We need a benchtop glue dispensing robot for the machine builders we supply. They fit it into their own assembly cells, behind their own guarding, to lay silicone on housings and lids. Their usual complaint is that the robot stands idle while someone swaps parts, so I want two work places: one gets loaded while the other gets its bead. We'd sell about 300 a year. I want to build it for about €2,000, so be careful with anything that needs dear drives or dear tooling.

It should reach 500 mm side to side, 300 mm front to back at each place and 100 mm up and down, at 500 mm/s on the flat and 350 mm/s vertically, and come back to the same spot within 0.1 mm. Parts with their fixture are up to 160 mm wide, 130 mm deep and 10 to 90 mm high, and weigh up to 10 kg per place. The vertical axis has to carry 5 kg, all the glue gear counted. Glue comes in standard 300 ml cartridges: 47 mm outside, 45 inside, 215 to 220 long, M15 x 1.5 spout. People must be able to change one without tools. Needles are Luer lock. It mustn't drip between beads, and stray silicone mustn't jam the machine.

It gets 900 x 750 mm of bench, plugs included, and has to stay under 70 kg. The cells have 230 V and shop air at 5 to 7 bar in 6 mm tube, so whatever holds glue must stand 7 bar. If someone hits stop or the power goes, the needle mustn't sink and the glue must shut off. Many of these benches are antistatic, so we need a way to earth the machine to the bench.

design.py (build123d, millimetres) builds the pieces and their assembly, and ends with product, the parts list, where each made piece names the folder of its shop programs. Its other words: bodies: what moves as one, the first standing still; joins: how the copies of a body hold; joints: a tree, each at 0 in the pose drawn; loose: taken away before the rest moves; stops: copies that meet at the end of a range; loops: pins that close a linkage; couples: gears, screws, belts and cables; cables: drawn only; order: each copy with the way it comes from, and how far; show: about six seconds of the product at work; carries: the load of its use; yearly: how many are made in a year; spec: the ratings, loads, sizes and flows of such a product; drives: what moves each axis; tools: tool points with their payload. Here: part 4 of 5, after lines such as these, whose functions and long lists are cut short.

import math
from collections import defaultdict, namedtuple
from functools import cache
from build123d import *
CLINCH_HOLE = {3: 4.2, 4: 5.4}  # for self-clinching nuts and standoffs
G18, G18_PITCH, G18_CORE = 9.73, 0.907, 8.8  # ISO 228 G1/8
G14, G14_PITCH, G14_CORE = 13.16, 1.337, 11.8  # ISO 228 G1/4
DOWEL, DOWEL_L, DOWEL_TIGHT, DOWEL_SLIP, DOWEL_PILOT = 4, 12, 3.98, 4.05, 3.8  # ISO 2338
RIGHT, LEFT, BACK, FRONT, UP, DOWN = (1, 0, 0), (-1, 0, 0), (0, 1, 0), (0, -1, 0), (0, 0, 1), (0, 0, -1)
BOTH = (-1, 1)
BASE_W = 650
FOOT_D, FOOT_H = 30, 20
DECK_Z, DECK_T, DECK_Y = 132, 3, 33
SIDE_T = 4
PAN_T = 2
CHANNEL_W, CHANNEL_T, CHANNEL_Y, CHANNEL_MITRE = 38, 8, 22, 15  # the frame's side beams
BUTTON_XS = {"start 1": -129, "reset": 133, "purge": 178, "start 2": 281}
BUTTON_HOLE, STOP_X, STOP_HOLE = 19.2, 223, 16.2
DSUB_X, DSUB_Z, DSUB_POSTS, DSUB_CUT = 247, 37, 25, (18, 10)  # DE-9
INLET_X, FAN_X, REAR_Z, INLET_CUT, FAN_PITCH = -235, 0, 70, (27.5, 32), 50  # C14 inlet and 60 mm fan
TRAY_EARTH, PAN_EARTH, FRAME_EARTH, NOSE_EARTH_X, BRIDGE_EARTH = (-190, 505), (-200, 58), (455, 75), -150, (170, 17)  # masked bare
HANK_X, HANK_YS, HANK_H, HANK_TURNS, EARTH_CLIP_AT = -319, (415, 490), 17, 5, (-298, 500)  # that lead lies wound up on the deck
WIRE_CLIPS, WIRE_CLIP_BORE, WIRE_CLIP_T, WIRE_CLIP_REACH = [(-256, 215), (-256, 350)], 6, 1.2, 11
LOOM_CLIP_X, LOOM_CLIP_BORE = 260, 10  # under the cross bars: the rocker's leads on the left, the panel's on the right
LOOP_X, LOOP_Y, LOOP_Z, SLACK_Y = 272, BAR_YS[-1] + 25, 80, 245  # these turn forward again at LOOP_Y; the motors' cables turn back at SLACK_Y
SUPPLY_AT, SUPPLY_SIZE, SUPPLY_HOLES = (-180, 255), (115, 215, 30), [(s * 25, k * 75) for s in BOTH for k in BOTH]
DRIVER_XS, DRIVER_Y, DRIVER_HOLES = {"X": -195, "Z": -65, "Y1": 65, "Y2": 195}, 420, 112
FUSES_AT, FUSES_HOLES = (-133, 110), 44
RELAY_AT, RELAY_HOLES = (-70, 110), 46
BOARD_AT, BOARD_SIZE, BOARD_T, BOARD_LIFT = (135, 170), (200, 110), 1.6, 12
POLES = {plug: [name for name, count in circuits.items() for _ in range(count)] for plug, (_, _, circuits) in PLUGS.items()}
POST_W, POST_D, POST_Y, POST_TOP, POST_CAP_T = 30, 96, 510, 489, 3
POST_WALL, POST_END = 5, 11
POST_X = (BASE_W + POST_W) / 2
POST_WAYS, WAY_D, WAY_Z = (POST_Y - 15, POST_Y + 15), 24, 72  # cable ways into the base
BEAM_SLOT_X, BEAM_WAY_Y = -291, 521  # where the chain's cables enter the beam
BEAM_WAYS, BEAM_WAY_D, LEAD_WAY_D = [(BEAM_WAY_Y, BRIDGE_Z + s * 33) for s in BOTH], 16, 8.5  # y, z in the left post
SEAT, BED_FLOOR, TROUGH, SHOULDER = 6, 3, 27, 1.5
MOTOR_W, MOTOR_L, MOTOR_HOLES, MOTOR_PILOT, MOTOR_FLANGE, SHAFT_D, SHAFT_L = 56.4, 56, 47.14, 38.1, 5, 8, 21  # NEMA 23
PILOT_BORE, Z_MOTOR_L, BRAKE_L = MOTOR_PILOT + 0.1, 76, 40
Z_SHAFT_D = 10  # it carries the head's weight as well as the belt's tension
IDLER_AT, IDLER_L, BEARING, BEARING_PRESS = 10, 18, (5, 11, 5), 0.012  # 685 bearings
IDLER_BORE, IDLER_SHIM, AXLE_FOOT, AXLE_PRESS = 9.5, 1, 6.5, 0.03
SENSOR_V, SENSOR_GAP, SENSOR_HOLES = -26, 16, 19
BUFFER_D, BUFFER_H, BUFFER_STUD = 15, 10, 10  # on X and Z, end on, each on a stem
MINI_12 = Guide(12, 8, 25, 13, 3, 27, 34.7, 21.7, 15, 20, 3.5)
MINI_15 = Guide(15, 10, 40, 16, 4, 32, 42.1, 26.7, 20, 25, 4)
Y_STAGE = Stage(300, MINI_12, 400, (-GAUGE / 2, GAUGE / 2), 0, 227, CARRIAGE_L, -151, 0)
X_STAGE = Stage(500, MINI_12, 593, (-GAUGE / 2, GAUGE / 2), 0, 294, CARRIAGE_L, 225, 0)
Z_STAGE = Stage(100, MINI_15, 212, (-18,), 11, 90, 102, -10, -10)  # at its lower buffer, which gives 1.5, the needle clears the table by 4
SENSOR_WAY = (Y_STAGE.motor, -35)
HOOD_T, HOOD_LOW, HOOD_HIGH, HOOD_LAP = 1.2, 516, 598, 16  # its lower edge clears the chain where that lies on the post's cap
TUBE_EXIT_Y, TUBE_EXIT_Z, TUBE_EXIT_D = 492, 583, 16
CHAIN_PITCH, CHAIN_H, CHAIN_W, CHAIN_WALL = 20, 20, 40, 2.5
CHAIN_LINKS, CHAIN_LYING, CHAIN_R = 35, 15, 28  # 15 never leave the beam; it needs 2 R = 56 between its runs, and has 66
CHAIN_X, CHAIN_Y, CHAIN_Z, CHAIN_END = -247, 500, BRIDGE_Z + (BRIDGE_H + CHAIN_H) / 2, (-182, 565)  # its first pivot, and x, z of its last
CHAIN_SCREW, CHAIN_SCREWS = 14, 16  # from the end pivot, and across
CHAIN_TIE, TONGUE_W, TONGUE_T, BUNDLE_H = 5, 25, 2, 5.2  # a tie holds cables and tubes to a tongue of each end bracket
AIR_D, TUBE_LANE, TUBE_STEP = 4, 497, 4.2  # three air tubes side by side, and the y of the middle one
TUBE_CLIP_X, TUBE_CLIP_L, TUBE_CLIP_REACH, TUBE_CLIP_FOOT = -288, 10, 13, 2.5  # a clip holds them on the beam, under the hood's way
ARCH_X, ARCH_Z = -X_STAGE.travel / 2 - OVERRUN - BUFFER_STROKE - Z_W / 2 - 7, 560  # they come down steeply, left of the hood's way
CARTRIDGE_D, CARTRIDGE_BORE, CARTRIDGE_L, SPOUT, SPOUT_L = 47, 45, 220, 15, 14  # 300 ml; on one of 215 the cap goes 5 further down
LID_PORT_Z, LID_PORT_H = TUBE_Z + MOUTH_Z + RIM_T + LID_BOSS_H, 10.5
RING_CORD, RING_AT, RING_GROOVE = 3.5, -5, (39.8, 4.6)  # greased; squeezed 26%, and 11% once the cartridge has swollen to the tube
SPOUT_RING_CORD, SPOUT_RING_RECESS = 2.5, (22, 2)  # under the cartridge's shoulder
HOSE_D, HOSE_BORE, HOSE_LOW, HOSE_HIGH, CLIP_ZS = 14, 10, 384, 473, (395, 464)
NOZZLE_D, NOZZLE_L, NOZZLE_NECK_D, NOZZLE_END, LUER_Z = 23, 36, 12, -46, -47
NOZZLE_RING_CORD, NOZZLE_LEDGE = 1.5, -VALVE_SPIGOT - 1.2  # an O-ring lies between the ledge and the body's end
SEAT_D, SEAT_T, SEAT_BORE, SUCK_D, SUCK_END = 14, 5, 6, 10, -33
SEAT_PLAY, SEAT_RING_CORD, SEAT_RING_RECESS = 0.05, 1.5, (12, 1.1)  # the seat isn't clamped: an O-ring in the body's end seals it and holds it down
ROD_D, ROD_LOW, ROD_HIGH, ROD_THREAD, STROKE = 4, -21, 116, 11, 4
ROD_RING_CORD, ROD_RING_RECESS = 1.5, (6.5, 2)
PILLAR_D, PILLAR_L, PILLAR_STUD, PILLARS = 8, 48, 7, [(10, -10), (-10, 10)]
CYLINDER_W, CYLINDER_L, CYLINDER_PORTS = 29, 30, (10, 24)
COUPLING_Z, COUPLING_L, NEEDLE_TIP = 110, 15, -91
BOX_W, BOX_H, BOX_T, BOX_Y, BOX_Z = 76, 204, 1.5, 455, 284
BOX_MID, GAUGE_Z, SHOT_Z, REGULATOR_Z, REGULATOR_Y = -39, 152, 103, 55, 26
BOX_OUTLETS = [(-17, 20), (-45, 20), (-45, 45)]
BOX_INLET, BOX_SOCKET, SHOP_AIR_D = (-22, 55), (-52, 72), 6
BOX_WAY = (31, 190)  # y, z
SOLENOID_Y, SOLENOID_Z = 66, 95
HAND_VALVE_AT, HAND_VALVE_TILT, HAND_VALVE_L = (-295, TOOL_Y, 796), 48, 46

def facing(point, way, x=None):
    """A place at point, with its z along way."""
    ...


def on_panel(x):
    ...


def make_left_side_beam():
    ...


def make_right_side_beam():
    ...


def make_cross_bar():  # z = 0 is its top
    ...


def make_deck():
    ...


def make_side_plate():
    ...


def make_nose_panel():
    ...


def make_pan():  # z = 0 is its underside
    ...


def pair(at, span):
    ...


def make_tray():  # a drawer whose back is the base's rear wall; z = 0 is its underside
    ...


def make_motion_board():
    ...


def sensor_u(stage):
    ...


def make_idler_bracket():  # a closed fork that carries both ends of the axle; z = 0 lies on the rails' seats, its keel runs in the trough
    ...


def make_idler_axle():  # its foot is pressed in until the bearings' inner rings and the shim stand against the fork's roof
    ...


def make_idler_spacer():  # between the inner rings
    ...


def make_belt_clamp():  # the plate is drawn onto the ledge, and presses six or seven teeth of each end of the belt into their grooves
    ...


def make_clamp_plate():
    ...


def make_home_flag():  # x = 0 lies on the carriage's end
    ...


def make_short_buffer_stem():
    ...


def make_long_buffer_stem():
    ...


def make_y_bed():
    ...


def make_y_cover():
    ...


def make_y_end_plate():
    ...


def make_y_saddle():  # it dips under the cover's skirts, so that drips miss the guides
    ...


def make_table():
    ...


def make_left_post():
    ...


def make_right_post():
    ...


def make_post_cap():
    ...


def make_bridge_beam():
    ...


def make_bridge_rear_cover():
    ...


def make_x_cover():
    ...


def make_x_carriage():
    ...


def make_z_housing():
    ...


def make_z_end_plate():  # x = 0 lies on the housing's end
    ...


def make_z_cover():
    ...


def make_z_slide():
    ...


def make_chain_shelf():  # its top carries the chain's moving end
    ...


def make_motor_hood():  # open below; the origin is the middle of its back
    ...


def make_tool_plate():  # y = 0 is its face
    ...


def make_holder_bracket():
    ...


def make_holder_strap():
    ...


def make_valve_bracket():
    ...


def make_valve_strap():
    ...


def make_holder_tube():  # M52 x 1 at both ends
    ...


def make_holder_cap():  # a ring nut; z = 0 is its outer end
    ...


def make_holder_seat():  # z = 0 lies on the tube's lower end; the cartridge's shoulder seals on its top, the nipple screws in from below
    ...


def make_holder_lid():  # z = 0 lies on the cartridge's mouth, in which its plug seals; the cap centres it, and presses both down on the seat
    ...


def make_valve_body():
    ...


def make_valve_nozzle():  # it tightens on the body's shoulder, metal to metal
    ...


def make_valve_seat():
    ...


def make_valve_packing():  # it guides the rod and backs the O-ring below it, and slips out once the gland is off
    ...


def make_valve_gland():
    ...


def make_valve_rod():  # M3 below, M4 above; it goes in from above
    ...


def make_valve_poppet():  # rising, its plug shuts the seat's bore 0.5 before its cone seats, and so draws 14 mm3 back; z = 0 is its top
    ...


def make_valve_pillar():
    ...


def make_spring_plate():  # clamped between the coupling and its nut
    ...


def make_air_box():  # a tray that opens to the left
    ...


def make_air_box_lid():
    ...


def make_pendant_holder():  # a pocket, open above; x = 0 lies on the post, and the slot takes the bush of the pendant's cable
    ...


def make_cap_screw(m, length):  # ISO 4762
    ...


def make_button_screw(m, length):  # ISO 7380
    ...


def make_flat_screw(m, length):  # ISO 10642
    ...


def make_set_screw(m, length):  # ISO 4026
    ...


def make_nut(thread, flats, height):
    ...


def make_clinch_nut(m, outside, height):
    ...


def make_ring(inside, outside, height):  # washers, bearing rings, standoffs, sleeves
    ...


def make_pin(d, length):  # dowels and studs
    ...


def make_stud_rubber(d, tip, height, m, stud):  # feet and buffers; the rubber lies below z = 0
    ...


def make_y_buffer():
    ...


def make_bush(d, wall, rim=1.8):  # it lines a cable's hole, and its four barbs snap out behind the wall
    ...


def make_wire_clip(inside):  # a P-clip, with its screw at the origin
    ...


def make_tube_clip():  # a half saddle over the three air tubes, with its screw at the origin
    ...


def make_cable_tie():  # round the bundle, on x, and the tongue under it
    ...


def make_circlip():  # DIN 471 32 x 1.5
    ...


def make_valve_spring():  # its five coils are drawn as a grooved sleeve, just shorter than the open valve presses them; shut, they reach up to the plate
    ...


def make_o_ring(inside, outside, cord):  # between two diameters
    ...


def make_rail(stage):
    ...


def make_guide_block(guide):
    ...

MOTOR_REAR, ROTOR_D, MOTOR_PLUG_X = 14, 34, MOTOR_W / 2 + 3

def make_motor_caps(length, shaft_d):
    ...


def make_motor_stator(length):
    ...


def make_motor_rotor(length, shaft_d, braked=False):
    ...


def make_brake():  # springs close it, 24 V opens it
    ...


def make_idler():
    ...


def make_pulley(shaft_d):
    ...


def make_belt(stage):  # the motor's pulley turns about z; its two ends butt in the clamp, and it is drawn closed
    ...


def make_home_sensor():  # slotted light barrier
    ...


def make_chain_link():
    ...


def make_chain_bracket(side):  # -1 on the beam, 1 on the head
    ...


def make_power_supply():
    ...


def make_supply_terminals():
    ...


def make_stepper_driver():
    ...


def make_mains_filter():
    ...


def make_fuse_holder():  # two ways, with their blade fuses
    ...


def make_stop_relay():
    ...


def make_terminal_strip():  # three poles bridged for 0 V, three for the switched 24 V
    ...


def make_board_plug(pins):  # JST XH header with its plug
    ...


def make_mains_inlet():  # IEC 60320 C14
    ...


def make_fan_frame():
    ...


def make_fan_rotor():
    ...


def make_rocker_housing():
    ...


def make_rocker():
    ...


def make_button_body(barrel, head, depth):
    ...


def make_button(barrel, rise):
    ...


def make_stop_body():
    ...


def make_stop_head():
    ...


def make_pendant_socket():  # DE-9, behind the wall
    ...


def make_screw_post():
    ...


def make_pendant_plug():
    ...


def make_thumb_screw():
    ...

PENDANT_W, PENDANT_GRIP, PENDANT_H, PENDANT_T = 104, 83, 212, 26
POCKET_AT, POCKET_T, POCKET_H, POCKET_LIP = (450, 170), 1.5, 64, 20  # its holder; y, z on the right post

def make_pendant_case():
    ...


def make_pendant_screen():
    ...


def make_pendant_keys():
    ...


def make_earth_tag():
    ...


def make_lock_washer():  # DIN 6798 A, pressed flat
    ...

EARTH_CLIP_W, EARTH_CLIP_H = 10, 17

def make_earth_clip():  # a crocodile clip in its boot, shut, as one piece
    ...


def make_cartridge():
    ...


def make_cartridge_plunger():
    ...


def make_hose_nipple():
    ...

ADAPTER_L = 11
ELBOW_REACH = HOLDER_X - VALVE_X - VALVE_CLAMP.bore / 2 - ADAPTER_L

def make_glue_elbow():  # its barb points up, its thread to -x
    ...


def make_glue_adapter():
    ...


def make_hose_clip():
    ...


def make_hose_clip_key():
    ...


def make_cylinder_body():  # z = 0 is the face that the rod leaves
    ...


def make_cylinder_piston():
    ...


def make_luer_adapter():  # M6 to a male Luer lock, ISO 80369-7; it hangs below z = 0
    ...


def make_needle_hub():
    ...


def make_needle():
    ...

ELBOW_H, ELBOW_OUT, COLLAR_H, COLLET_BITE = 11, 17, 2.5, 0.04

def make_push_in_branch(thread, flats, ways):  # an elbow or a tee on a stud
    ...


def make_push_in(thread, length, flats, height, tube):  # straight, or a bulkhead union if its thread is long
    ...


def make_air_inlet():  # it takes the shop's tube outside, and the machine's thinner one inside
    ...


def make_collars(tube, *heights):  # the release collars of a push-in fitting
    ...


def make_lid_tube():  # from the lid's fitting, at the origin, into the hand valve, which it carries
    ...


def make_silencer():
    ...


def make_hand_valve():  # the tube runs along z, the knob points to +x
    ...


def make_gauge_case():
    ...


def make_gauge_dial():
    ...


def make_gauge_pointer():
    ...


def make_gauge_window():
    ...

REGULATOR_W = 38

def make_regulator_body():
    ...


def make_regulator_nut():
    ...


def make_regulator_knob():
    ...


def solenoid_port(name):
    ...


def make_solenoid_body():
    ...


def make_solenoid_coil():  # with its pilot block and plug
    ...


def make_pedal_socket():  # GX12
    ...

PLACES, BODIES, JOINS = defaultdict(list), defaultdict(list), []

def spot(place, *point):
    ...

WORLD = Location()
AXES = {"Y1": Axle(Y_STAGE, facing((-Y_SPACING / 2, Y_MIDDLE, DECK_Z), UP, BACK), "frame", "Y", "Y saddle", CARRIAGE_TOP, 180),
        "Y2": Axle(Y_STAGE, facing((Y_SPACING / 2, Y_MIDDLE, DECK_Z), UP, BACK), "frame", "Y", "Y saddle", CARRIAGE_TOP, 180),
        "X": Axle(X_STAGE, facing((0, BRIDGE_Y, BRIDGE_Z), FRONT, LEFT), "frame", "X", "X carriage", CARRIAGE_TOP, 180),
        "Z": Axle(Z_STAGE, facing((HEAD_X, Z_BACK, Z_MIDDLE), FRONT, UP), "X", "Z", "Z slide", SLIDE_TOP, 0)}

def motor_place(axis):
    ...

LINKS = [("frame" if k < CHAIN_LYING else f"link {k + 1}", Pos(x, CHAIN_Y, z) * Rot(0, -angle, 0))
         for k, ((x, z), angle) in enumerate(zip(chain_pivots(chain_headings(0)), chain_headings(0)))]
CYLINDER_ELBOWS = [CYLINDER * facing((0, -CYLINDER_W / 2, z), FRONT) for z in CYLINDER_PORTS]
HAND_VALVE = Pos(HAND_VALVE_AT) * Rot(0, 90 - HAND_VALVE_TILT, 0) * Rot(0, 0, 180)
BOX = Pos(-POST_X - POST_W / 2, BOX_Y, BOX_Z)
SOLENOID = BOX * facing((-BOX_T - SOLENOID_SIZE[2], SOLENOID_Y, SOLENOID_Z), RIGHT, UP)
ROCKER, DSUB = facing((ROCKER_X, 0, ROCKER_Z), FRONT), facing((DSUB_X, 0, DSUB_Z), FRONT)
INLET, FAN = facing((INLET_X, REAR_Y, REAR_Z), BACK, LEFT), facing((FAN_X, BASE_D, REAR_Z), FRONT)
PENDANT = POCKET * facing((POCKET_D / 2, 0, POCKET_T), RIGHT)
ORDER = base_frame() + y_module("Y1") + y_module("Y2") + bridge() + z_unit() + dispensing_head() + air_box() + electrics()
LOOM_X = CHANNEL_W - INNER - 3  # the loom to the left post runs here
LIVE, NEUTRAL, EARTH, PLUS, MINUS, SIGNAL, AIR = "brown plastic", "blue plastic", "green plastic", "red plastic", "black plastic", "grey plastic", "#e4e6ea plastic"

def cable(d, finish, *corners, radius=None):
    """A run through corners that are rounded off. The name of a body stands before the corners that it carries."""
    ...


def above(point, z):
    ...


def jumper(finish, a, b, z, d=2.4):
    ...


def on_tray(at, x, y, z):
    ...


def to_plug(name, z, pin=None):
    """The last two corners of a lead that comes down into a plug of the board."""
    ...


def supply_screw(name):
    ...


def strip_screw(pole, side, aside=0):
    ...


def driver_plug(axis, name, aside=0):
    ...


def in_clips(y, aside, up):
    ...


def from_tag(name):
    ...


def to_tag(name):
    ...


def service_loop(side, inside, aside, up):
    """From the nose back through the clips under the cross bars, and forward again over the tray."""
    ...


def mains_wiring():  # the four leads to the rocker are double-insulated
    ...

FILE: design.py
def earth_wiring():
    pin, (tag, _), terminal = spot(INLET, 0, 7, -32), from_tag("inlet"), supply_screw("PE")
    cable(2.4, EARTH, pin, (pin[0], tag[1], pin[2]), (pin[0], *tag[1:]), tag)
    cable(2.4, EARTH, *from_tag("to_supply"), in_clips(470, 0, 1.4), in_clips(185, 0, 1.4), in_clips(terminal[1], 0, 32), above(terminal, 65), terminal)
    cable(2.4, EARTH, *from_tag("to_frame"), (-290, 465, 48), (-290, 170, 48), (-300, 170, FRAME_EARTH[1]), *to_tag("frame"))  # its loop lets the tray out
    cable(2.4, EARTH, *from_tag("to_pan"), (-305, 400, 42), (-305, PAN_EARTH[1], 42), (-270, PAN_EARTH[1], 42), *to_tag("pan"))
    cable(2.4, EARTH, *from_tag("to_nose"), (-60, PAN_EARTH[1], 40), (-60, PAN_EARTH[1], 65), (NOSE_EARTH_X, 40, 65), *to_tag("nose"))
    cable(2.4, EARTH, *from_tag("to_bridge"), (LOOM_X, 455, 108), *up_the_post(496, -340)[1:], (-340, 508, 340), (-342, 517.5, 408), (-235, 517.5, 408), *to_tag("bridge"))


def bench_lead():
    """It earths the machine to an antistatic bench: round the left post, in a hank on the deck, and into its clip."""
    d, front, (tag, _) = 2.4, POST_Y - POST_D / 2 - 6, from_tag("bench")
    (near, far), low, high = HANK_YS, DECK_Z + d / 2, DECK_Z + d / 2 + HANK_H
    turn = ((far, high), (far, low), (near, low), (near, high))
    hank = [(HANK_X + k * (d + 0.2) / len(turn), y, z) for k, (y, z) in enumerate(turn * HANK_TURNS)]
    boot = (*EARTH_CLIP_AT, DECK_Z + EARTH_CLIP_H / 2)
    cable(d, "#7d9a2c plastic", tag, (tag[0] - 6, front, high + 10), (HANK_X, front, high), *hank, (boot[0], far - 20, boot[2]), boot)


def low_voltage_wiring():
    def relay_tabs(s):
        return [on_tray(RELAY_AT, 11 * s, 12 * k, 34) for k in BOTH]

    def fuse_tabs(s):
        return [on_tray(FUSES_AT, 7 * s, -16 * k, 22) for k in BOTH]

    def panel_loop(name, pin):  # these leads lie round the pendant's cable
        lane = Vector(3.5, 0).rotate(Axis.Z, 360 * (POLES["panel"].index(name) + pin) / len(POLES["panel"]))
        return service_loop(1, LOOM_CLIP_BORE, lane.X, lane.Y)

    (drives_contact, brake_contact, coil), (board_fuse, drives_fuse) = map(relay_tabs, (-1, 0, 1)), map(fuse_tabs, BOTH)
    jumper(PLUS, supply_screw("+1"), board_fuse[0], 65, 3)
    jumper(PLUS, board_fuse[1], to_plug("supply", 0, 0)[1], 84, 1.8)
    jumper(MINUS, supply_screw("-1"), to_plug("supply", 0, 1)[1], 70, 1.8)
    jumper(PLUS, board_fuse[1], brake_contact[0], 81, 1.8)
    jumper(PLUS, brake_contact[1], to_plug("switched", 0)[1], 78, 1.8)
    for pin, finish in enumerate((PLUS, MINUS)):
        jumper(finish, coil[pin], to_plug("relay", 0, pin)[1], 73 + 2 * pin, 1.8)
    jumper(PLUS, supply_screw("+2"), drives_fuse[0], 65, 3)
    jumper(PLUS, drives_fuse[1], drives_contact[0], 77, 3)
    jumper(PLUS, drives_contact[1], strip_screw(3, -1), 77, 3)
    jumper(MINUS, supply_screw("-2"), strip_screw(0, -1), 69, 3)
    for k, axis in enumerate(DRIVER_XS):
        for finish, pole, aside in ((MINUS, k // 2, -2.5), (PLUS, 3 + k // 2, 2.5)):
            jumper(finish, strip_screw(pole, 1, 2.6 * (k % 2) - 1.3), driver_plug(axis, "power", aside), 65 + aside)
        jumper(SIGNAL, to_plug(axis, 0)[1], driver_plug(axis, "signal"), 72, 3.5)
    for name, x in BUTTON_XS.items():
        for pin, s in enumerate(BOTH):
            cable(1.5, (PLUS, MINUS)[pin], spot(on_panel(x), 4.75 * s, 0, -29), spot(on_panel(x), 4.75 * s, 0, -46), *panel_loop(name, pin), *to_plug(name, 74 + 2 * pin, pin))
    for pin, (u, v) in enumerate(((-3, -3), (-3, 3), (3, -3), (3, 3))):
        cable(1.5, PLUS, spot(on_panel(STOP_X), u, v, -34), spot(on_panel(STOP_X), u, v, -50), *panel_loop("stop", pin), *to_plug("stop", 70 + 2 * pin, pin))
    cable(4, SIGNAL, spot(DSUB, 0, 0, -PAN_T - 10), spot(DSUB, 0, 0, -44), *service_loop(1, LOOM_CLIP_BORE, 0, 0), *to_plug("pendant", LOOP_Z))
    for pin, s in enumerate(BOTH):
        cable(1.5, (PLUS, MINUS)[pin], spot(FAN, 30, s, 22), spot(FAN, 45, s, 22), (FAN_X + 45, 490, REAR_Z + s), *to_plug("fan", REAR_Z + s, pin))
    cable(5, "black rubber", spot(DSUB, 0, 0, 48), (DSUB_X, -66, DSUB_Z), (284, -62, 28), (300, -12, 25), (BASE_W / 2 + 6, -10, 25), (BASE_W / 2 + 6, POCKET_AT[0], 25),
          (BASE_W / 2 + 6, POCKET_AT[0], DECK_Z), spot(PENDANT, 0, 16, -50), spot(PENDANT, 0, 16, -PENDANT_T / 2 - 8))


def from_driver(axis, x, z):
    """The start of a motor's cable, with its loop."""
    plug = driver_plug(axis, "motor")
    return plug, above(plug, z), (plug[0], SLACK_Y, z), (x, SLACK_Y, z)


def y_wiring(axis):
    frame, (u, v), plug = AXES[axis].frame, SENSOR_WAY, spot(motor_place(axis), MOTOR_PLUG_X + 3, 0, MOTOR_REAR / 2 - MOTOR_L)
    cable(5, MINUS, *from_driver(axis, plug[0], plug[2]), plug)
    cable(3, SIGNAL, spot(frame, sensor_u(Y_STAGE) + 3.2, SENSOR_V - 4.5, 19), spot(frame, u, v, 19), spot(frame, u, v, -34), spot(frame, 120, v, -34), *to_plug(f"{axis} home", 98))


def up_the_post(y, x):
    """From the base into the left post, at that y, and up at that x."""
    z = WAY_Z - 1 + x + POST_X
    return (LOOM_X, y - 60, z + 22), (LOOM_X, y, z), (x, y, z)


def through_chain(y):
    """Along the middle of the drag chain, from its fixed end to the head."""
    pivots = [item for body, place in LINKS[CHAIN_LYING:] for item in (body, spot(place, 0, y - CHAIN_Y, 0))]
    return *pivots, "X", *[(CHAIN_END[0] - past, y, CHAIN_END[1]) for past in (0, CHAIN_TIE + 2, CHAIN_SCREW + 3)]


def bridge_wiring():
    def from_board(name, z, pin=None):
        return *reversed(to_plug(name, z, pin)), (LOOM_X, 330, z)

    def to_head(y, x, z, lane):
        slot = BEAM_SLOT_X + BEAM_WAYS[1][1] - z
        return *up_the_post(y, x), (x, y, z), (slot - 14, y, z), (slot - 3, y, CHAIN_Z), (CHAIN_X - CHAIN_PITCH - 6, lane, CHAIN_Z), *through_chain(lane)

    x_frame, z_frame = AXES["X"].frame, AXES["Z"].frame
    plug = spot(motor_place("X"), MOTOR_PLUG_X + 3, 0, MOTOR_REAR / 2 - MOTOR_L)
    cable(5, MINUS, *from_driver("X", LOOM_X, 88), *up_the_post(530, -344), (-344, 530, 340), (-346, 523, 408), (-320, 523, 408), (-225, 523, 408), (-225, *plug[1:]), plug)
    eye = spot(x_frame, sensor_u(X_STAGE) + 3.2, SENSOR_V, 12)
    cable(3, SIGNAL, *from_board("X home", 100), *up_the_post(489, -342), (-342, 489, 380), (-342, *eye[1:]), eye, radius=10)
    plug = spot(motor_place("Z"), MOTOR_PLUG_X, 0, MOTOR_REAR / 2 + 4 - Z_MOTOR_L)
    cable(5, MINUS, *from_driver("Z", LOOM_X, 94), *to_head(523, -346, 475.5, 506.3), (-213, 504, 580), (plug[0], 503, plug[2]), plug, radius=15)
    plug = spot(motor_place("Z"), MOTOR_PLUG_X, -4, -Z_MOTOR_L - 14)
    cable(3, MINUS, *from_board("brake", 86), *to_head(523, -341, 471, 510.5), (-208, 511, 573), (-213, *plug[1:]), plug, radius=9)
    eye = spot(z_frame, sensor_u(Z_STAGE), SENSOR_V, SEAT)
    cable(3, SIGNAL, *from_board("Z home", 97), *to_head(518, -342, 474, 489.3), (-207, 488, 571), (eye[0], 468, eye[2]), eye, radius=10)
    for pin, s in enumerate(BOTH):
        finish, z, tab = (PLUS, MINUS)[pin], BOX_WAY[1] + s, (BOX_MID + 3 * s, 23, SHOT_Z)
        for name, y, end in (("solenoid", 32, [(-22, 33, z), (-33.5 - s, SOLENOID_Y, z), (-33.5 - s, SOLENOID_Y, SOLENOID_Z + 73)]),
                             ("shot", 30, [(-26 - s, 31, z), (-26 - s, 33, 128), (tab[0], 34, SHOT_Z + 4), tab])):
            lane = BOX_Y + y + 12
            cable(1.5, finish, *from_board(name, 91 + s, pin), *up_the_post(lane, -344 - s), (-344 - s, lane, 380), spot(BOX, 11 + s, y, z), spot(BOX, -3, y, z),
                  *[spot(BOX, *p) for p in end])
        pedal = BOX_SOCKET[0] + 2 * s, BOX_SOCKET[1]
        cable(1.5, finish, *[spot(BOX, *p) for p in ((*pedal, 14), (*pedal, 70), (tab[0], 50, SOLENOID_Z), (tab[0], 33, SOLENOID_Z), tab)])


def air_tubes():
    mouth, tee = ELBOW_OUT + COLLAR_H, REGULATOR_W / 2 + ELBOW_H
    feed, regulated, near, far = REGULATOR_Z - tee, REGULATOR_Z + tee, -6.5, -71.5
    a, b, p = (spot(BOX.inverse() * SOLENOID * solenoid_port(port), mouth, 0, ELBOW_H) for port in "ABP")
    outlets = [((x, y, BOX_H - 24), (x, y, BOX_H - 14)) for x, y in BOX_OUTLETS]
    for run in (  # in the air box
            [(*BOX_INLET, 14), (*BOX_INLET, feed + 3), (far, BOX_INLET[1], feed + 3), (far, REGULATOR_Y, feed), (BOX_MID - mouth, REGULATOR_Y, feed)],
            [(BOX_MID + mouth, REGULATOR_Y, feed), (near, REGULATOR_Y, feed), (near, 70, 32), (-55, p[1], 45), (-55, *p[1:]), p],
            [(BOX_MID - mouth, REGULATOR_Y, regulated), (far, REGULATOR_Y, regulated), (far, 53, 135), (BOX_MID, 53, GAUGE_Z), (BOX_MID, 38, GAUGE_Z)],
            [(BOX_MID + mouth, REGULATOR_Y, regulated), (near, REGULATOR_Y, regulated), (near, 18, 130), *outlets[0]],
            [b, (-50, *b[1:]), (-52, 36, 158), *outlets[1]],
            [a, (-60, *a[1:]), (-58, 46, 150), *outlets[2]]):  # A leads under the piston: without current the glue valve is shut
        cable(AIR_D, AIR, *[spot(BOX, *point) for point in run])

    hand = [spot(HAND_VALVE, 0, 0, z) for z in (-HAND_VALVE_L, -HAND_VALVE_L / 2)]
    lower, upper = (spot(elbow, -mouth, 0, ELBOW_H) for elbow in CYLINDER_ELBOWS)
    arches = (["Z", (-275, 345, 610), (-316, 325, 695), *hand],  # it bows forward, with slack for the top of Z's stroke
              [(-296, 440, 640), "Z", (-376, 400, 640), (-392, 390, 548), (-334, 356, 488), (-295, *upper[1:]), upper],
              [(-298, 444, 645), "Z", (-380, 400, 645), (-397, 390, 545), (-336, 356, 480), (-295, *lower[1:]), lower])
    for k, ((x, y), arch) in enumerate(zip(BOX_OUTLETS, arches)):
        start, lane = spot(BOX, x, y, BOX_H + 7 + COLLAR_H), TUBE_LANE + TUBE_STEP * (k - 1)
        on_beam = [(along, lane, POST_TOP + TUBE_STEP / 2) for along in (ARCH_X, TUBE_CLIP_X - TUBE_CLIP_L / 2, TUBE_CLIP_X + TUBE_CLIP_L + 2)]
        hood = [(along, TUBE_EXIT_Y + TUBE_STEP * (k - 1), TUBE_EXIT_Z) for along in (-214, -272, -291 - 2 * k)]
        cable(AIR_D, AIR, start, above(start, ARCH_Z), (ARCH_X, lane, ARCH_Z), *on_beam, (CHAIN_X - CHAIN_SCREW, lane, CHAIN_Z), *through_chain(lane), *hood, *arch, radius=80)


mains_wiring()
earth_wiring()
bench_lead()
low_voltage_wiring()
y_wiring("Y1")
y_wiring("Y2")
bridge_wiring()
air_tubes()

if __name__ == "__main__":
    assembly = Compound(children=[
        *[at * make_left_side_beam() for at in PLACES["Left side beam"]],  # Left side beam
        *[at * make_right_side_beam() for at in PLACES["Right side beam"]],  # Right side beam
        *[at * make_cross_bar() for at in PLACES["Cross bar"]],  # Cross bar
        *[at * make_side_plate() for at in PLACES["Side plate"]],  # Side plate
        *[at * make_nose_panel() for at in PLACES["Nose panel"]],  # Nose panel
        *[at * make_deck() for at in PLACES["Deck"]],  # Deck
        *[at * make_pan() for at in PLACES["Pan"]],  # Pan
        *[at * make_tray() for at in PLACES["Tray"]],  # Tray
        *[at * make_motion_board() for at in PLACES["Motion board"]],  # Motion board
        *[at * make_y_bed() for at in PLACES["Y bed"]],  # Y bed
        *[at * make_y_cover() for at in PLACES["Y cover"]],  # Y cover
        *[at * make_y_end_plate() for at in PLACES["Y end plate"]],  # Y end plate
        *[at * make_y_saddle() for at in PLACES["Y saddle"]],  # Y saddle
        *[at * make_table() for at in PLACES["Table"]],  # Table
        *[at * make_idler_bracket() for at in PLACES["Idler bracket"]],  # Idler bracket
        *[at * make_idler() for at in PLACES["Idler"]],  # Idler
        *[at * make_idler_axle() for at in PLACES["Idler axle"]],  # Idler axle
        *[at * make_idler_spacer() for at in PLACES["Idler spacer"]],  # Idler spacer
        *[at * make_belt_clamp() for at in PLACES["Belt clamp"]],  # Belt clamp
        *[at * make_clamp_plate() for at in PLACES["Clamp plate"]],  # Clamp plate
        *[at * make_home_flag() for at in PLACES["Home flag"]],  # Home flag
        *[at * make_left_post() for at in PLACES["Left post"]],  # Left post
        *[at * make_right_post() for at in PLACES["Right post"]],  # Right post
        *[at * make_post_cap() for at in PLACES["Post cap"]],  # Post cap
        *[at * make_bridge_beam() for at in PLACES["Bridge beam"]],  # Bridge beam
        *[at * make_bridge_rear_cover() for at in PLACES["Bridge rear cover"]],  # Bridge rear cover
        *[at * make_x_cover() for at in PLACES["X cover"]],  # X cover
        *[at * make_x_carriage() for at in PLACES["X carriage"]],  # X carriage
        *[at * make_z_housing() for at in PLACES["Z housing"]],  # Z housing
        *[at * make_z_end_plate() for at in PLACES["Z end plate"]],  # Z end plate
        *[at * make_z_cover() for at in PLACES["Z cover"]],  # Z cover
        *[at * make_z_slide() for at in PLACES["Z slide"]],  # Z slide
        *[at * make_chain_shelf() for at in PLACES["Chain shelf"]],  # Chain shelf
        *[at * make_motor_hood() for at in PLACES["Motor hood"]],  # Motor hood
        *[at * make_tool_plate() for at in PLACES["Tool plate"]],  # Tool plate
        *[at * make_holder_bracket() for at in PLACES["Holder bracket"]],  # Holder bracket
        *[at * make_holder_strap() for at in PLACES["Holder strap"]],  # Holder strap
        *[at * make_valve_bracket() for at in PLACES["Valve bracket"]],  # Valve bracket
        *[at * make_valve_strap() for at in PLACES["Valve strap"]],  # Valve strap
        *[at * make_holder_tube() for at in PLACES["Holder tube"]],  # Holder tube
        *[at * make_holder_cap() for at in PLACES["Holder cap"]],  # Holder cap
        *[at * make_holder_seat() for at in PLACES["Holder seat"]],  # Holder seat
        *[at * make_holder_lid() for at in PLACES["Holder lid"]],  # Holder lid
        *[at * make_valve_body() for at in PLACES["Valve body"]],  # Valve body
        *[at * make_valve_nozzle() for at in PLACES["Valve nozzle"]],  # Valve nozzle
        *[at * make_valve_seat() for at in PLACES["Valve seat"]],  # Valve seat
        *[at * make_valve_packing() for at in PLACES["Valve packing"]],  # Valve packing
        *[at * make_valve_gland() for at in PLACES["Valve gland"]],  # Valve gland
        *[at * make_valve_rod() for at in PLACES["Valve rod"]],  # Valve rod
        *[at * make_valve_poppet() for at in PLACES["Valve poppet"]],  # Valve poppet
        *[at * make_valve_pillar() for at in PLACES["Valve pillar"]],  # Valve pillar
        *[at * make_spring_plate() for at in PLACES["Spring plate"]],  # Spring plate
        *[at * make_air_box() for at in PLACES["Air box"]],  # Air box
        *[at * make_air_box_lid() for at in PLACES["Air box lid"]],  # Air box lid
        *[at * make_pendant_holder() for at in PLACES["Pendant holder"]],  # Pendant holder
        *[at * make_motor_caps(MOTOR_L, SHAFT_D) for at in PLACES["Motor caps"]],  # Motor caps
        *[at * make_motor_caps(Z_MOTOR_L, Z_SHAFT_D) for at in PLACES["Z motor caps"]],  # Z motor caps
        *[at * make_motor_stator(MOTOR_L) for at in PLACES["Motor stator"]],  # Motor stator
        *[at * make_motor_stator(Z_MOTOR_L) for at in PLACES["Z motor stator"]],  # Z motor stator
        *[at * make_pulley(SHAFT_D) for at in PLACES["Pulley"]],  # Pulley
        *[at * make_pulley(Z_SHAFT_D) for at in PLACES["Z pulley"]],  # Z pulley
        *[at * make_home_sensor() for at in PLACES["Home sensor"]],  # Home sensor
        *[at * make_chain_link() for at in PLACES["Chain link"]],  # Chain link
        *[at * make_chain_bracket(-1) for at in PLACES["Chain foot"]],  # Chain foot
        *[at * make_chain_bracket(1) for at in PLACES["Chain head"]],  # Chain head
        *[at * make_power_supply() for at in PLACES["Power supply"]],  # Power supply
        *[at * make_supply_terminals() for at in PLACES["Supply terminal block"]],  # Supply terminal block
        *[at * make_stepper_driver() for at in PLACES["Stepper driver"]],  # Stepper driver
        *[at * make_mains_filter() for at in PLACES["Mains filter"]],  # Mains filter
        *[at * make_fuse_holder() for at in PLACES["Fuse holder"]],  # Fuse holder
        *[at * make_stop_relay() for at in PLACES["Stop relay"]],  # Stop relay
        *[at * make_terminal_strip() for at in PLACES["Terminal strip"]],  # Terminal strip
        *[at * make_mains_inlet() for at in PLACES["Mains inlet"]],  # Mains inlet
        *[at * make_fan_frame() for at in PLACES["Fan frame"]],  # Fan frame
        *[at * make_fan_rotor() for at in PLACES["Fan rotor"]],  # Fan rotor
        *[at * make_rocker_housing() for at in PLACES["Rocker housing"]],  # Rocker housing
        *[at * make_rocker() for at in PLACES["Rocker"]],  # Rocker
        *[at * make_stop_body() for at in PLACES["Stop body"]],  # Stop body
        *[at * make_stop_head() for at in PLACES["Stop head"]],  # Stop head
        *[at * make_pendant_socket() for at in PLACES["Pendant socket"]],  # Pendant socket
        *[at * make_screw_post() for at in PLACES["Screw post"]],  # Screw post
        *[at * make_pendant_plug() for at in PLACES["Pendant plug"]],  # Pendant plug
        *[at * make_thumb_screw() for at in PLACES["Thumb screw"]],  # Thumb screw
        *[at * make_pendant_case() for at in PLACES["Pendant case"]],  # Pendant case
        *[at * make_pendant_screen() for at in PLACES["Pendant screen"]],  # Pendant screen
        *[at * make_pendant_keys() for at in PLACES["Pendant keys"]],  # Pendant keys
        *[at * make_earth_tag() for at in PLACES["Earth tag"]],  # Earth tag
        *[at * make_lock_washer() for at in PLACES["Lock washer"]],  # Lock washer
        *[at * make_earth_clip() for at in PLACES["Earth clip"]],  # Earth clip
        *[at * make_wire_clip(WIRE_CLIP_BORE) for at in PLACES["Wire clip"]],  # Wire clip
        *[at * make_wire_clip(LOOM_CLIP_BORE) for at in PLACES["Loom clip"]],  # Loom clip
        *[at * make_tube_clip() for at in PLACES["Tube clip"]],  # Tube clip
        *[at * make_cable_tie() for at in PLACES["Cable tie"]],  # Cable tie
        *[at * make_cartridge() for at in PLACES["Cartridge"]],  # Cartridge
        *[at * make_cartridge_plunger() for at in PLACES["Cartridge plunger"]],  # Cartridge plunger
        *[at * make_bush(LEAD_WAY_D, POST_WALL + BOX_T) for at in PLACES["Lead bush"]],  # Lead bush
        *[at * make_bush(TUBE_EXIT_D, HOOD_T) for at in PLACES["Hood bush"]],  # Hood bush
        *[at * make_bush(BEAM_WAY_D, POST_WALL) for at in PLACES["Beam bush"]],  # Beam bush
        *[at * make_bush(WAY_D, CHANNEL_T + SIDE_T + POST_WALL, rim=4) for at in PLACES["Post bush"]],  # Post bush
        *[at * make_o_ring(ROD_D, ROD_RING_RECESS[0], ROD_RING_CORD) for at in PLACES["Rod ring"]],  # Rod ring
        *[at * make_o_ring(SEAT_D, SEAT_D + 2 * NOZZLE_RING_CORD, NOZZLE_RING_CORD) for at in PLACES["Nozzle ring"]],  # Nozzle ring
        *[at * make_o_ring(SEAT_RING_RECESS[0] - 2 * SEAT_RING_CORD, SEAT_RING_RECESS[0], SEAT_RING_CORD) for at in PLACES["Seat ring"]],  # Seat ring
        *[at * make_o_ring(SPOUT_RING_RECESS[0] - 2 * SPOUT_RING_CORD, SPOUT_RING_RECESS[0], SPOUT_RING_CORD) for at in PLACES["Spout ring"]],  # Spout ring
        *[at * make_ring(6.1, 9, NOZZLE_END - LUER_Z) for at in PLACES["Luer washer"]],  # Luer washer
        *[at * make_o_ring(RING_GROOVE[0], CARTRIDGE_BORE, RING_CORD) for at in PLACES["Lid ring"]],  # Lid ring
        *[at * make_hose_nipple() for at in PLACES["Hose nipple"]],  # Hose nipple
        *[at * make_glue_elbow() for at in PLACES["Glue elbow"]],  # Glue elbow
        *[at * make_glue_adapter() for at in PLACES["Glue adapter"]],  # Glue adapter
        *[at * make_hose_clip() for at in PLACES["Hose clip"]],  # Hose clip
        *[at * make_hose_clip_key() for at in PLACES["Hose clip key"]],  # Hose clip key
        *[at * make_cylinder_body() for at in PLACES["Cylinder body"]],  # Cylinder body
        *[at * make_cylinder_piston() for at in PLACES["Cylinder piston"]],  # Cylinder piston
        *[at * make_luer_adapter() for at in PLACES["Luer adapter"]],  # Luer adapter
        *[at * make_needle_hub() for at in PLACES["Needle hub"]],  # Needle hub
        *[at * make_needle() for at in PLACES["Needle"]],  # Needle
        *[at * make_lid_tube() for at in PLACES["Lid tube"]],  # Lid tube
        *[at * make_silencer() for at in PLACES["Silencer"]],  # Silencer
        *[at * make_hand_valve() for at in PLACES["Hand valve"]],  # Hand valve
        *[at * make_gauge_case() for at in PLACES["Gauge case"]],  # Gauge case
        *[at * make_gauge_dial() for at in PLACES["Gauge dial"]],  # Gauge dial
        *[at * make_gauge_pointer() for at in PLACES["Gauge pointer"]],  # Gauge pointer
        *[at * make_gauge_window() for at in PLACES["Gauge window"]],  # Gauge window
        *[at * make_regulator_body() for at in PLACES["Regulator body"]],  # Regulator body
        *[at * make_regulator_nut() for at in PLACES["Regulator nut"]],  # Regulator nut
        *[at * make_regulator_knob() for at in PLACES["Regulator knob"]],  # Regulator knob
        *[at * make_solenoid_body() for at in PLACES["Solenoid body"]],  # Solenoid body
        *[at * make_solenoid_coil() for at in PLACES["Solenoid coil"]],  # Solenoid coil
        *[at * make_pedal_socket() for at in PLACES["Pedal socket"]],  # Pedal socket
        *[at * make_rail(X_STAGE) for at in PLACES["X rail"]],  # X rail
        *[at * make_belt(X_STAGE) for at in PLACES["X belt"]],  # X belt
        *[at * make_rail(Y_STAGE) for at in PLACES["Y rail"]],  # Y rail
        *[at * make_belt(Y_STAGE) for at in PLACES["Y belt"]],  # Y belt
        *[at * make_rail(Z_STAGE) for at in PLACES["Z rail"]],  # Z rail
        *[at * make_belt(Z_STAGE) for at in PLACES["Z belt"]],  # Z belt

        *[at * make_guide_block(MINI_12) for at in PLACES["Guide block 12"]],  # Guide block 12
        *[at * make_guide_block(MINI_15) for at in PLACES["Guide block 15"]],  # Guide block 15
        *[at * make_motor_rotor(MOTOR_L, SHAFT_D) for at in PLACES["Motor rotor"]],  # Motor rotor
        *[at * make_motor_rotor(Z_MOTOR_L, Z_SHAFT_D, braked=True) for at in PLACES["Braked rotor"]],  # Braked rotor
        *[at * make_brake() for at in PLACES["Motor brake"]],  # Motor brake
        *[at * make_ring(5, 6.9, 5) for at in PLACES["Bearing inner ring"]],  # Bearing inner ring
        *[at * make_ring(7.1, 11, 5) for at in PLACES["Bearing outer ring"]],  # Bearing outer ring
        *[at * make_y_buffer() for at in PLACES["Y buffer"]],  # Y buffer
        *[at * make_stud_rubber(BUFFER_D, 12.6, BUFFER_H, 4, BUFFER_STUD) for at in PLACES["End buffer"]],  # End buffer
        *[at * make_short_buffer_stem() for at in PLACES["Short buffer stem"]],  # Short buffer stem
        *[at * make_long_buffer_stem() for at in PLACES["Long buffer stem"]],  # Long buffer stem
        *[at * make_stud_rubber(FOOT_D, 25.2, FOOT_H, 8, 20) for at in PLACES["Foot"]],  # Foot
        *[at * make_button_body(19, 22, 22) for at in PLACES["Button body"]],  # Button body
        *[at * make_button(19, 0.3) for at in PLACES["Button"]],  # Button
        *[at * make_nut(19, 22, 3) for at in PLACES["Button nut"]],  # Button nut
        *[at * make_nut(16, 19, 4) for at in PLACES["Stop nut"]],  # Stop nut
        *[at * make_button_body(12, 14, 16) for at in PLACES["Shot button body"]],  # Shot button body
        *[at * make_button(12, 2) for at in PLACES["Shot button"]],  # Shot button
        *[at * make_nut(12, 14, 3) for at in PLACES["Panel nut M12"]],  # Panel nut M12
        *[at * make_nut(14, 17, 3) for at in PLACES["Panel nut M14"]],  # Panel nut M14
        *[at * make_ring(40, 44, 4) for at in PLACES["Gauge nut"]],  # Gauge nut
        *[at * make_ring(HOSE_BORE, HOSE_D, HOSE_HIGH - HOSE_LOW) for at in PLACES["Glue hose"]],  # Glue hose
        *[at * make_push_in(G18, 6, 12, LID_PORT_H, 4) for at in PLACES["Lid fitting"]],  # Lid fitting
        *[at * make_collars(4, LID_PORT_H) for at in PLACES["Lid fitting collar"]],  # Lid fitting collar
        *[at * make_push_in(12, 14, 14, 7, 4) for at in PLACES["Bulkhead"]],  # Bulkhead
        *[at * make_collars(4, 7) for at in PLACES["Bulkhead collar"]],  # Bulkhead collar
        *[at * make_air_inlet() for at in PLACES["Air inlet"]],  # Air inlet
        *[at * make_collars(SHOP_AIR_D, 12) for at in PLACES["Air inlet collar"]],  # Air inlet collar
        *[at * make_collars(4, -HAND_VALVE_L / 2, HAND_VALVE_L / 2 - COLLAR_H) for at in PLACES["Hand valve collars"]],  # Hand valve collars
        *[at * make_push_in_branch(5, 8, (LEFT,)) for at in PLACES["Cylinder elbow"]],  # Cylinder elbow
        *[at * make_push_in_branch(G18, 12, (RIGHT,)) for at in PLACES["Solenoid elbow"]],  # Solenoid elbow
        *[at * make_push_in_branch(G18, 12, (LEFT, RIGHT)) for at in PLACES["Tee"]],  # Tee
        *[at * make_nut(4, 7, COUPLING_L) for at in PLACES["Coupling"]],  # Coupling
        *[at * make_nut(4, 7, 3.2) for at in PLACES["Lock nut"]],  # Lock nut
        *[at * make_nut(4, 7, 3.2) for at in PLACES["Nut M4"]],  # Nut M4
        *[at * make_nut(3, 5.5, 4) for at in PLACES["Nyloc nut M3"]],  # Nyloc nut M3
        *[at * make_nut(4, 7, 5) for at in PLACES["Nyloc nut M4"]],  # Nyloc nut M4
        *[at * make_ring(BEARING[0], 7, IDLER_SHIM) for at in PLACES["Idler shim"]],  # Idler shim
        *[at * make_circlip() for at in PLACES["Circlip"]],  # Circlip
        *[at * make_valve_spring() for at in PLACES["Valve spring"]],  # Valve spring
        *[at * make_pin(DOWEL, DOWEL_L) for at in PLACES["Dowel"]],  # Dowel
        *[at * make_ring(3, CLINCH_HOLE[3], BOARD_LIFT) for at in PLACES["Standoff M3"]],  # Standoff M3
        *[at * make_clinch_nut(3, 6.3, 1.5) for at in PLACES["Clinch nut M3"]],  # Clinch nut M3
        *[at * make_clinch_nut(4, 7.9, 2) for at in PLACES["Clinch nut M4"]],  # Clinch nut M4
        *[at * make_pin(3, 25) for at in PLACES["Stud M3x25"]],  # Stud M3x25
        *[at * make_pin(4, 16) for at in PLACES["Earth stud"]],  # Earth stud
        *[at * make_board_plug(4) for at in PLACES["Board plug 4"]],  # Board plug 4
        *[at * make_board_plug(5) for at in PLACES["Board plug 5"]],  # Board plug 5
        *[at * make_board_plug(6) for at in PLACES["Board plug 6"]],  # Board plug 6
        *[at * make_board_plug(7) for at in PLACES["Board plug 7"]],  # Board plug 7
        *[at * make_board_plug(8) for at in PLACES["Board plug 8"]],  # Board plug 8
        *[at * make_board_plug(12) for at in PLACES["Board plug 12"]],  # Board plug 12
        *[at * make_board_plug(16) for at in PLACES["Board plug 16"]],  # Board plug 16
        *[at * make_cap_screw(3, 8) for at in PLACES["Cap screw M3x8"]],  # Cap screw M3x8
        *[at * make_cap_screw(3, 10) for at in PLACES["Cap screw M3x10"]],  # Cap screw M3x10
        *[at * make_cap_screw(3, 12) for at in PLACES["Cap screw M3x12"]],  # Cap screw M3x12
        *[at * make_cap_screw(4, 10) for at in PLACES["Cap screw M4x10"]],  # Cap screw M4x10
        *[at * make_cap_screw(4, 12) for at in PLACES["Cap screw M4x12"]],  # Cap screw M4x12
        *[at * make_cap_screw(4, 16) for at in PLACES["Cap screw M4x16"]],  # Cap screw M4x16
        *[at * make_cap_screw(4, 35) for at in PLACES["Cap screw M4x35"]],  # Cap screw M4x35
        *[at * make_cap_screw(5, 65) for at in PLACES["Cap screw M5x65"]],  # Cap screw M5x65
        *[at * make_cap_screw(5, 70) for at in PLACES["Cap screw M5x70"]],  # Cap screw M5x70
        *[at * make_cap_screw(6, 16) for at in PLACES["Cap screw M6x16"]],  # Cap screw M6x16
        *[at * make_cap_screw(6, 20) for at in PLACES["Cap screw M6x20"]],  # Cap screw M6x20
        *[at * make_button_screw(3, 6) for at in PLACES["Button screw M3x6"]],  # Button screw M3x6
        *[at * make_button_screw(3, 8) for at in PLACES["Button screw M3x8"]],  # Button screw M3x8
        *[at * make_button_screw(3, 10) for at in PLACES["Button screw M3x10"]],  # Button screw M3x10
        *[at * make_button_screw(3, 16) for at in PLACES["Button screw M3x16"]],  # Button screw M3x16
        *[at * make_button_screw(4, 5) for at in PLACES["Button screw M4x5"]],  # Button screw M4x5
        *[at * make_button_screw(4, 6) for at in PLACES["Button screw M4x6"]],  # Button screw M4x6
        *[at * make_button_screw(4, 8) for at in PLACES["Button screw M4x8"]],  # Button screw M4x8
        *[at * make_button_screw(4, 10) for at in PLACES["Button screw M4x10"]],  # Button screw M4x10
        *[at * make_button_screw(4, 12) for at in PLACES["Button screw M4x12"]],  # Button screw M4x12
        *[at * make_flat_screw(3, 6) for at in PLACES["Flat screw M3x6"]],  # Flat screw M3x6
        *[at * make_flat_screw(3, 8) for at in PLACES["Flat screw M3x8"]],  # Flat screw M3x8
        *[at * make_flat_screw(3, 10) for at in PLACES["Flat screw M3x10"]],  # Flat screw M3x10
        *[at * make_flat_screw(4, 10) for at in PLACES["Flat screw M4x10"]],  # Flat screw M4x10
        *[at * make_flat_screw(5, 16) for at in PLACES["Flat screw M5x16"]],  # Flat screw M5x16
        *[at * make_flat_screw(6, 20) for at in PLACES["Flat screw M6x20"]],  # Flat screw M6x20
        *[at * make_set_screw(3, 5) for at in PLACES["Set screw M3x5"]],  # Set screw M3x5
        *[at * make_set_screw(4, 20) for at in PLACES["Set screw M4x20"]],  # Set screw M4x20
    ])


def made(material, finish, *names):
    return {name: {"folder": name.lower().replace(" ", "_"), "material": material, "finish": finish} for name in names}


def bought(sold_as, *parts):
    """Each part: its name, material, finish and grams, then its threads."""
    return {name: {"bought": sold_as, "material": material, "finish": finish, "grams": grams, **({"threads": threads} if threads else {})}
            for name, material, finish, grams, *threads in parts}


def thread(male, d, pitch, low, high, place=WORLD):
    return {"male": male, "d": d, "pitch": pitch, "from": spot(place, 0, 0, high), "to": spot(place, 0, 0, low)}


def male(*sizes):
    return thread(True, *sizes)


def female(*sizes):
    return thread(False, *sizes)


EXTRUDED, PLATE, SHEET, STAINLESS = "aluminium 6063-T6", "aluminium 6061-T6", "steel DC01", "stainless steel 304"
SILVER, GREY, BLACK, BLUE, RED = "anodised aluminium", "#d9dadd paint", "black plastic", "#1d3a94 plastic", "#c8161d plastic"
STANDARD = {"Cap screw": "ISO4762", "Button screw": "ISO7380", "Flat screw": "ISO10642", "Set screw": "ISO4026"}
PIECES = {
    **made(EXTRUDED, SILVER, "Left side beam", "Right side beam", "Nose panel", "Y bed", "Y cover", "Left post", "Right post", "Bridge beam", "X cover", "Z housing", "Z cover"),
    **made(PLATE, SILVER, "Cross bar", "Y saddle", "Table", "Idler bracket", "Belt clamp", "X carriage", "Z end plate", "Z slide", "Tool plate", "Holder bracket",
           "Holder strap", "Valve bracket", "Valve strap", "Holder tube", "Holder seat", "Holder lid", "Valve body", "Valve nozzle", "Valve pillar"),
    **made(PLATE, "black anodised", "Holder cap"),
    **made("aluminium 5052-H32", SILVER, "Y end plate", "Post cap", "Bridge rear cover"),
    **made(SHEET, GREY, "Pan", "Tray", "Motor hood", "Air box", "Air box lid", "Pendant holder"),
    **made("mild steel S235", GREY, "Side plate"),
    **made("galvanised steel DX51D", "zinc steel", "Chain shelf"),
    **made(STAINLESS, "polished stainless steel", "Deck"),
    **made(STAINLESS, "stainless steel", "Clamp plate", "Home flag", "Spring plate"),
    **made("stainless steel 303", "stainless steel", "Idler axle", "Idler spacer", "Valve rod", "Valve poppet"),
    **made("PTFE", "white plastic", "Valve packing"),
    **made("acetal (POM)", "white plastic", "Valve seat"),
    **made("brass C360", "brass", "Valve gland", "Short buffer stem", "Long buffer stem"),
    **made("FR4", "green plastic", "Motion board"),
    **{name: {"bought": name.replace(kind, norm), "finish": "stainless steel"} for name in PLACES for kind, norm in STANDARD.items() if name.startswith(kind)},
    **{name: {"bought": norm} for name, norm in (
        ("Nut M4", "ISO4032 M4"), ("Nyloc nut M3", "ISO10511 M3"), ("Nyloc nut M4", "ISO10511 M4"), ("Clinch nut M3", "CLINCH M3"), ("Clinch nut M4", "CLINCH M4"),
        ("Dowel", "ISO2338 4x12"), ("Standoff M3", "STANDOFF M3x12"), ("Stud M3x25", "STUD M3x25"), ("Earth stud", "STUD M4x16"),
        ("Bearing inner ring", "BEARING 685"), ("Bearing outer ring", "BEARING 685"))},
    "Lid ring": {"bought": "ORING 39x3.5"},  # nitrile: it meets only air
    **{f"{name} ring": {"bought": f"ORING {size}", "material": "FKM rubber"} for name, size in (("Spout", "17x2.5"), ("Nozzle", "14x1.5"), ("Seat", "9x1.5"), ("Rod", "4x1.5"))},
    "Lock nut": {"bought": "ISO4032 M4", "finish": "blackened steel"},
    **bought("NEMA stepper motor 23, 56 x 56, D shaft 8, 1.2 N m, 2.8 A", ("Motor caps", "aluminium", "aluminium", 140),
             ("Motor stator", "steel", "black paint", 380), ("Motor rotor", "steel", "steel", 180)),
    **bought("NEMA stepper motor 23, 56 x 76, D shaft 10 for 200 N radial load, 1.9 N m, 2.8 A, with a 24 V spring brake of 2 N m",
             ("Z motor caps", "aluminium", "aluminium", 140), ("Z motor stator", "steel", "black paint", 620),
             ("Braked rotor", "steel", "steel", 320), ("Motor brake", "steel", "blackened steel", 450)),
    **bought("toothed idler pulley round-tooth 3 mm, 20 teeth, 15 belt, with two seats of 11", ("Idler", "aluminium", "aluminium", 8)),
    **bought("shim ring 5 x 7 x 1", ("Idler shim", "stainless steel", "stainless steel", 0.15)),
    "Circlip": {"bought": "shaft circlip DIN 471 32 x 1.5, groove 30.3 x 1.6", "material": "spring steel", "finish": "zinc steel", "grams": 3.5, "flexible": True},
    "Valve spring": {"bought": "compression spring, wire 1.5, 17.5 outside, 22 long, 5 coils, 3.6 N/mm", "material": "stainless steel", "finish": "stainless steel",
                     "grams": 3.5},
    **bought("slotted photoelectric sensor 5 mm, 24 V 15 mA, NPN", ("Home sensor", "PBT", BLACK, 4)),
    **bought("rubber bumper 20 x 10 with a steel bush, screw hole M4", ("Y buffer", "rubber", "black rubber", 5)),
    **bought("rubber buffer with stud 15 x 10, M4 x 10", ("End buffer", "rubber", "black rubber", 4, male(4, 0.7, 0, BUFFER_STUD))),
    **bought("rubber foot with stud 30 x 20, M8 x 20", ("Foot", "rubber", "black rubber", 28, male(8, 1.25, 0, 20))),
    **bought("drag chain 15 x 30, R28, 35 links, with a fixed and a pivoting end bracket", ("Chain link", "PA6", BLACK, 6.5), ("Chain foot", "PA6", BLACK, 5.5), ("Chain head", "PA6", BLACK, 5.5)),
    **bought("switching power supply, enclosed, 230 V to 24 V 350 W, 14.6 A", ("Supply terminal block", "PBT", BLACK, 30),
             ("Power supply", "aluminium", "aluminium", 730, *[female(4, 0.7, 0, 4, Pos(p)) for p in SUPPLY_HOLES])),
    **bought("microstepping driver 20-50 V, 4.2 A, with plug-in terminals", ("Stepper driver", "aluminium", "black paint", 280)),
    **bought("mains filter 250 V 6 A, potted", ("Mains filter", "PBT", BLACK, 110)),
    **bought("blade fuse holder, 2 ways, with fuses 32 V 10 A and 3 A", ("Fuse holder", "PA6", BLACK, 25)),
    **bought("power relay, 24 V 1.7 W coil, two 30 A contacts, flanged", ("Stop relay", "PBT", BLACK, 85)),
    **bought("barrier terminal strip, 6 poles, 25 A", ("Terminal strip", "PA6", BLACK, 55)),
    **bought("IEC inlet C14 with fuse 250 V 4 A slow, snap-in", ("Mains inlet", "PA6", BLACK, 17)),
    **bought("fan 60 x 25, 24 V 2 W", ("Fan frame", "PBT", BLACK, 40), ("Fan rotor", "PBT", BLACK, 24)),
    **bought("lit rocker switch 32 x 25, 2 poles, 250 V 16 A", ("Rocker housing", "PA6", BLACK, 12), ("Rocker", "PC", RED, 3)),
    **bought("push-button switch 19 mm, 24 V 2 A", ("Button body", "stainless steel", "stainless steel", 16, male(19, 1, -11, 0)), ("Button", "stainless steel", "steel", 4)),
    **bought("panel nut M19 x 1", ("Button nut", "brass", "nickel", 3, female(19, 1, 0, 3))),
    **bought("emergency stop 16 mm, 30 head, 2 NC, 24 V 3 A", ("Stop body", "PA6", "#e8a21c plastic", 14, male(16, 1, -10, 0)), ("Stop head", "PC", RED, 6)),
    **bought("panel nut M16 x 1", ("Stop nut", "PA6", BLACK, 1, female(16, 1, 0, 4))),
    **bought("push-button switch 12 mm, 24 V 1 A", ("Shot button body", "PA6", BLACK, 4, male(12, 1, -8, 0)), ("Shot button", "PA6", BLACK, 1)),
    **bought("panel nut M12 x 1", ("Panel nut M12", "brass", "nickel", 1.5, female(12, 1, 0, 3))),
    **bought("panel nut M14 x 1", ("Panel nut M14", "brass", "nickel", 2.5, female(14, 1, 0, 3))),
    **bought("circular connector GX12, 2 pins", ("Pedal socket", "zinc", "nickel", 7, male(12, 1, -9, 0))),
    **bought("D-sub socket DE-9", ("Pendant socket", "steel", "nickel", 7, *[female(3, 0.5, -PAN_T - 4, -PAN_T, Pos(p)) for p in pair((0, 0), DSUB_POSTS)])),
    **bought("D-sub screw post M3", ("Screw post", "brass", "nickel", 1, male(3, 0.5, -6, 0), female(3, 0.5, 0.5, 4.5))),
    **bought("D-sub plug DE-9, moulded on the pendant's cable", ("Pendant plug", "PVC", BLACK, 22)),
    **bought("D-sub thumb screw M3", ("Thumb screw", "steel", BLACK, 2, male(3, 0.5, -13.5, -9))),
    **bought("teach pendant, 320 x 240 display, 31 keys, RS-232, 5 V 1 W", ("Pendant case", "ABS", BLACK, 340), ("Pendant screen", "glass", "#77777b plastic", 40),
             ("Pendant keys", "ABS", "#bcd7e6 plastic", 20)),
    **bought("nylon snap bush 8", ("Lead bush", "PA6", BLACK, 0.2)),
    **bought("nylon snap bush 16", ("Beam bush", "PA6", BLACK, 0.4)),
    **bought("nylon snap bush 24", ("Post bush", "PA6", BLACK, 1.3)),
    **bought("nylon snap bush 16, for thin sheet", ("Hood bush", "PA6", BLACK, 0.3)),
    **bought("nylon P-clip 6 mm, 10 wide, M4", ("Wire clip", "PA6", BLACK, 0.7)),
    **bought("nylon P-clip 10 mm, 10 wide, M4", ("Loom clip", "PA6", BLACK, 0.9)),
    **bought("nylon half saddle for three 4 mm tubes, M3", ("Tube clip", "PA6", BLACK, 0.6)),
    **bought("nylon cable tie 3.6 wide", ("Cable tie", "PA6", BLACK, 0.4)),
    **bought("ring terminal M4", ("Earth tag", "copper", "tin", 1)),
    **bought("serrated lock washer DIN 6798 A 4.3", ("Lock washer", "spring steel", "zinc steel", 0.14)),
    **bought("earthing clip in a boot, of an antistatic bench lead", ("Earth clip", "steel", BLACK, 7)),
    **bought("cartridge of 300 ml silicone", ("Cartridge", "HDPE", "white plastic", 350), ("Cartridge plunger", "HDPE", "white plastic", 6)),
    # The three glue fittings have taper threads, ISO 7, which seal with PTFE tape; they are drawn parallel
    **bought("hose fitting R1/4, barb 10", ("Hose nipple", "brass", "nickel", 22, male(G14, G14_PITCH, -9, 0))),
    **bought("hose fitting elbow R1/8, barb 10", ("Glue elbow", "brass", "nickel", 45, male(G18, G18_PITCH, 14, ELBOW_REACH + 6, facing((0, 0, 0), LEFT)))),
    **bought("extension R1/8, male and female", ("Glue adapter", "brass", "nickel", 16, male(G18, G18_PITCH, -5.5, 0), female(G18, G18_PITCH, ADAPTER_L - 8, ADAPTER_L))),
    **bought("polyurethane hose 14 x 10, 8 bar", ("Glue hose", "TPU", "#e9ebee plastic", 8)),
    **bought("polyurethane air tube 4 x 2.5, 10 bar", ("Lid tube", "TPU", AIR, 1.2)),
    **bought("worm-drive hose clip 10-16 with a key", ("Hose clip", "stainless steel", "stainless steel", 8), ("Hose clip key", "PA6", BLUE, 1)),
    **bought("compact air cylinder, bore 16, stroke 5, double-acting, male rod",
             ("Cylinder body", "aluminium", SILVER, 50, *[female(4, 0.7, 0, PILLAR_STUD + 2, Pos(p)) for p in PILLARS],
              *[female(5, 0.8, -5, 0, facing((0, -CYLINDER_W / 2, z), FRONT)) for z in CYLINDER_PORTS]),
             ("Cylinder piston", "stainless steel", "stainless steel", 14, male(4, 0.7, -25, -10))),
    **bought("hexagon standoff M4 x 15", ("Coupling", "brass", "nickel", 4, female(4, 0.7, 0, COUPLING_L))),
    **bought("PTFE washer 6 x 9 x 1", ("Luer washer", "PTFE", "white plastic", 0.1)),
    **bought("Luer lock adapter M6", ("Luer adapter", "stainless steel", "stainless steel", 6, male(6, 1, 0, 6))),
    **bought("dispensing needle 18 G, Luer lock", ("Needle hub", "PP", "#55585c plastic", 0.4), ("Needle", "stainless steel", "stainless steel", 0.1)),
    **bought("push-in fitting G1/8, 4 mm", ("Lid fitting", "brass", "nickel", 9, male(G18, G18_PITCH, -6, 0)), ("Lid fitting collar", "acetal", BLUE, 0.2)),
    **bought("push-in bulkhead union, 4 mm", ("Bulkhead", "brass", "nickel", 14, male(12, 1, -14, 0)), ("Bulkhead collar", "acetal", BLUE, 0.2)),
    **bought("push-in reducing bulkhead union, 6 mm to 4 mm", ("Air inlet", "brass", "nickel", 22, male(14, 1, -14, 0)), ("Air inlet collar", "acetal", BLUE, 0.3)),
    **bought("push-in elbow M5, 4 mm", ("Cylinder elbow", "PBT", BLACK, 4, male(5, 0.8, -4, 0))),
    **bought("push-in elbow G1/8, 4 mm", ("Solenoid elbow", "PBT", BLACK, 9, male(G18, G18_PITCH, -6, 0))),
    **bought("push-in branch tee G1/8, 4 mm", ("Tee", "PBT", BLACK, 12, male(G18, G18_PITCH, -6, 0))),
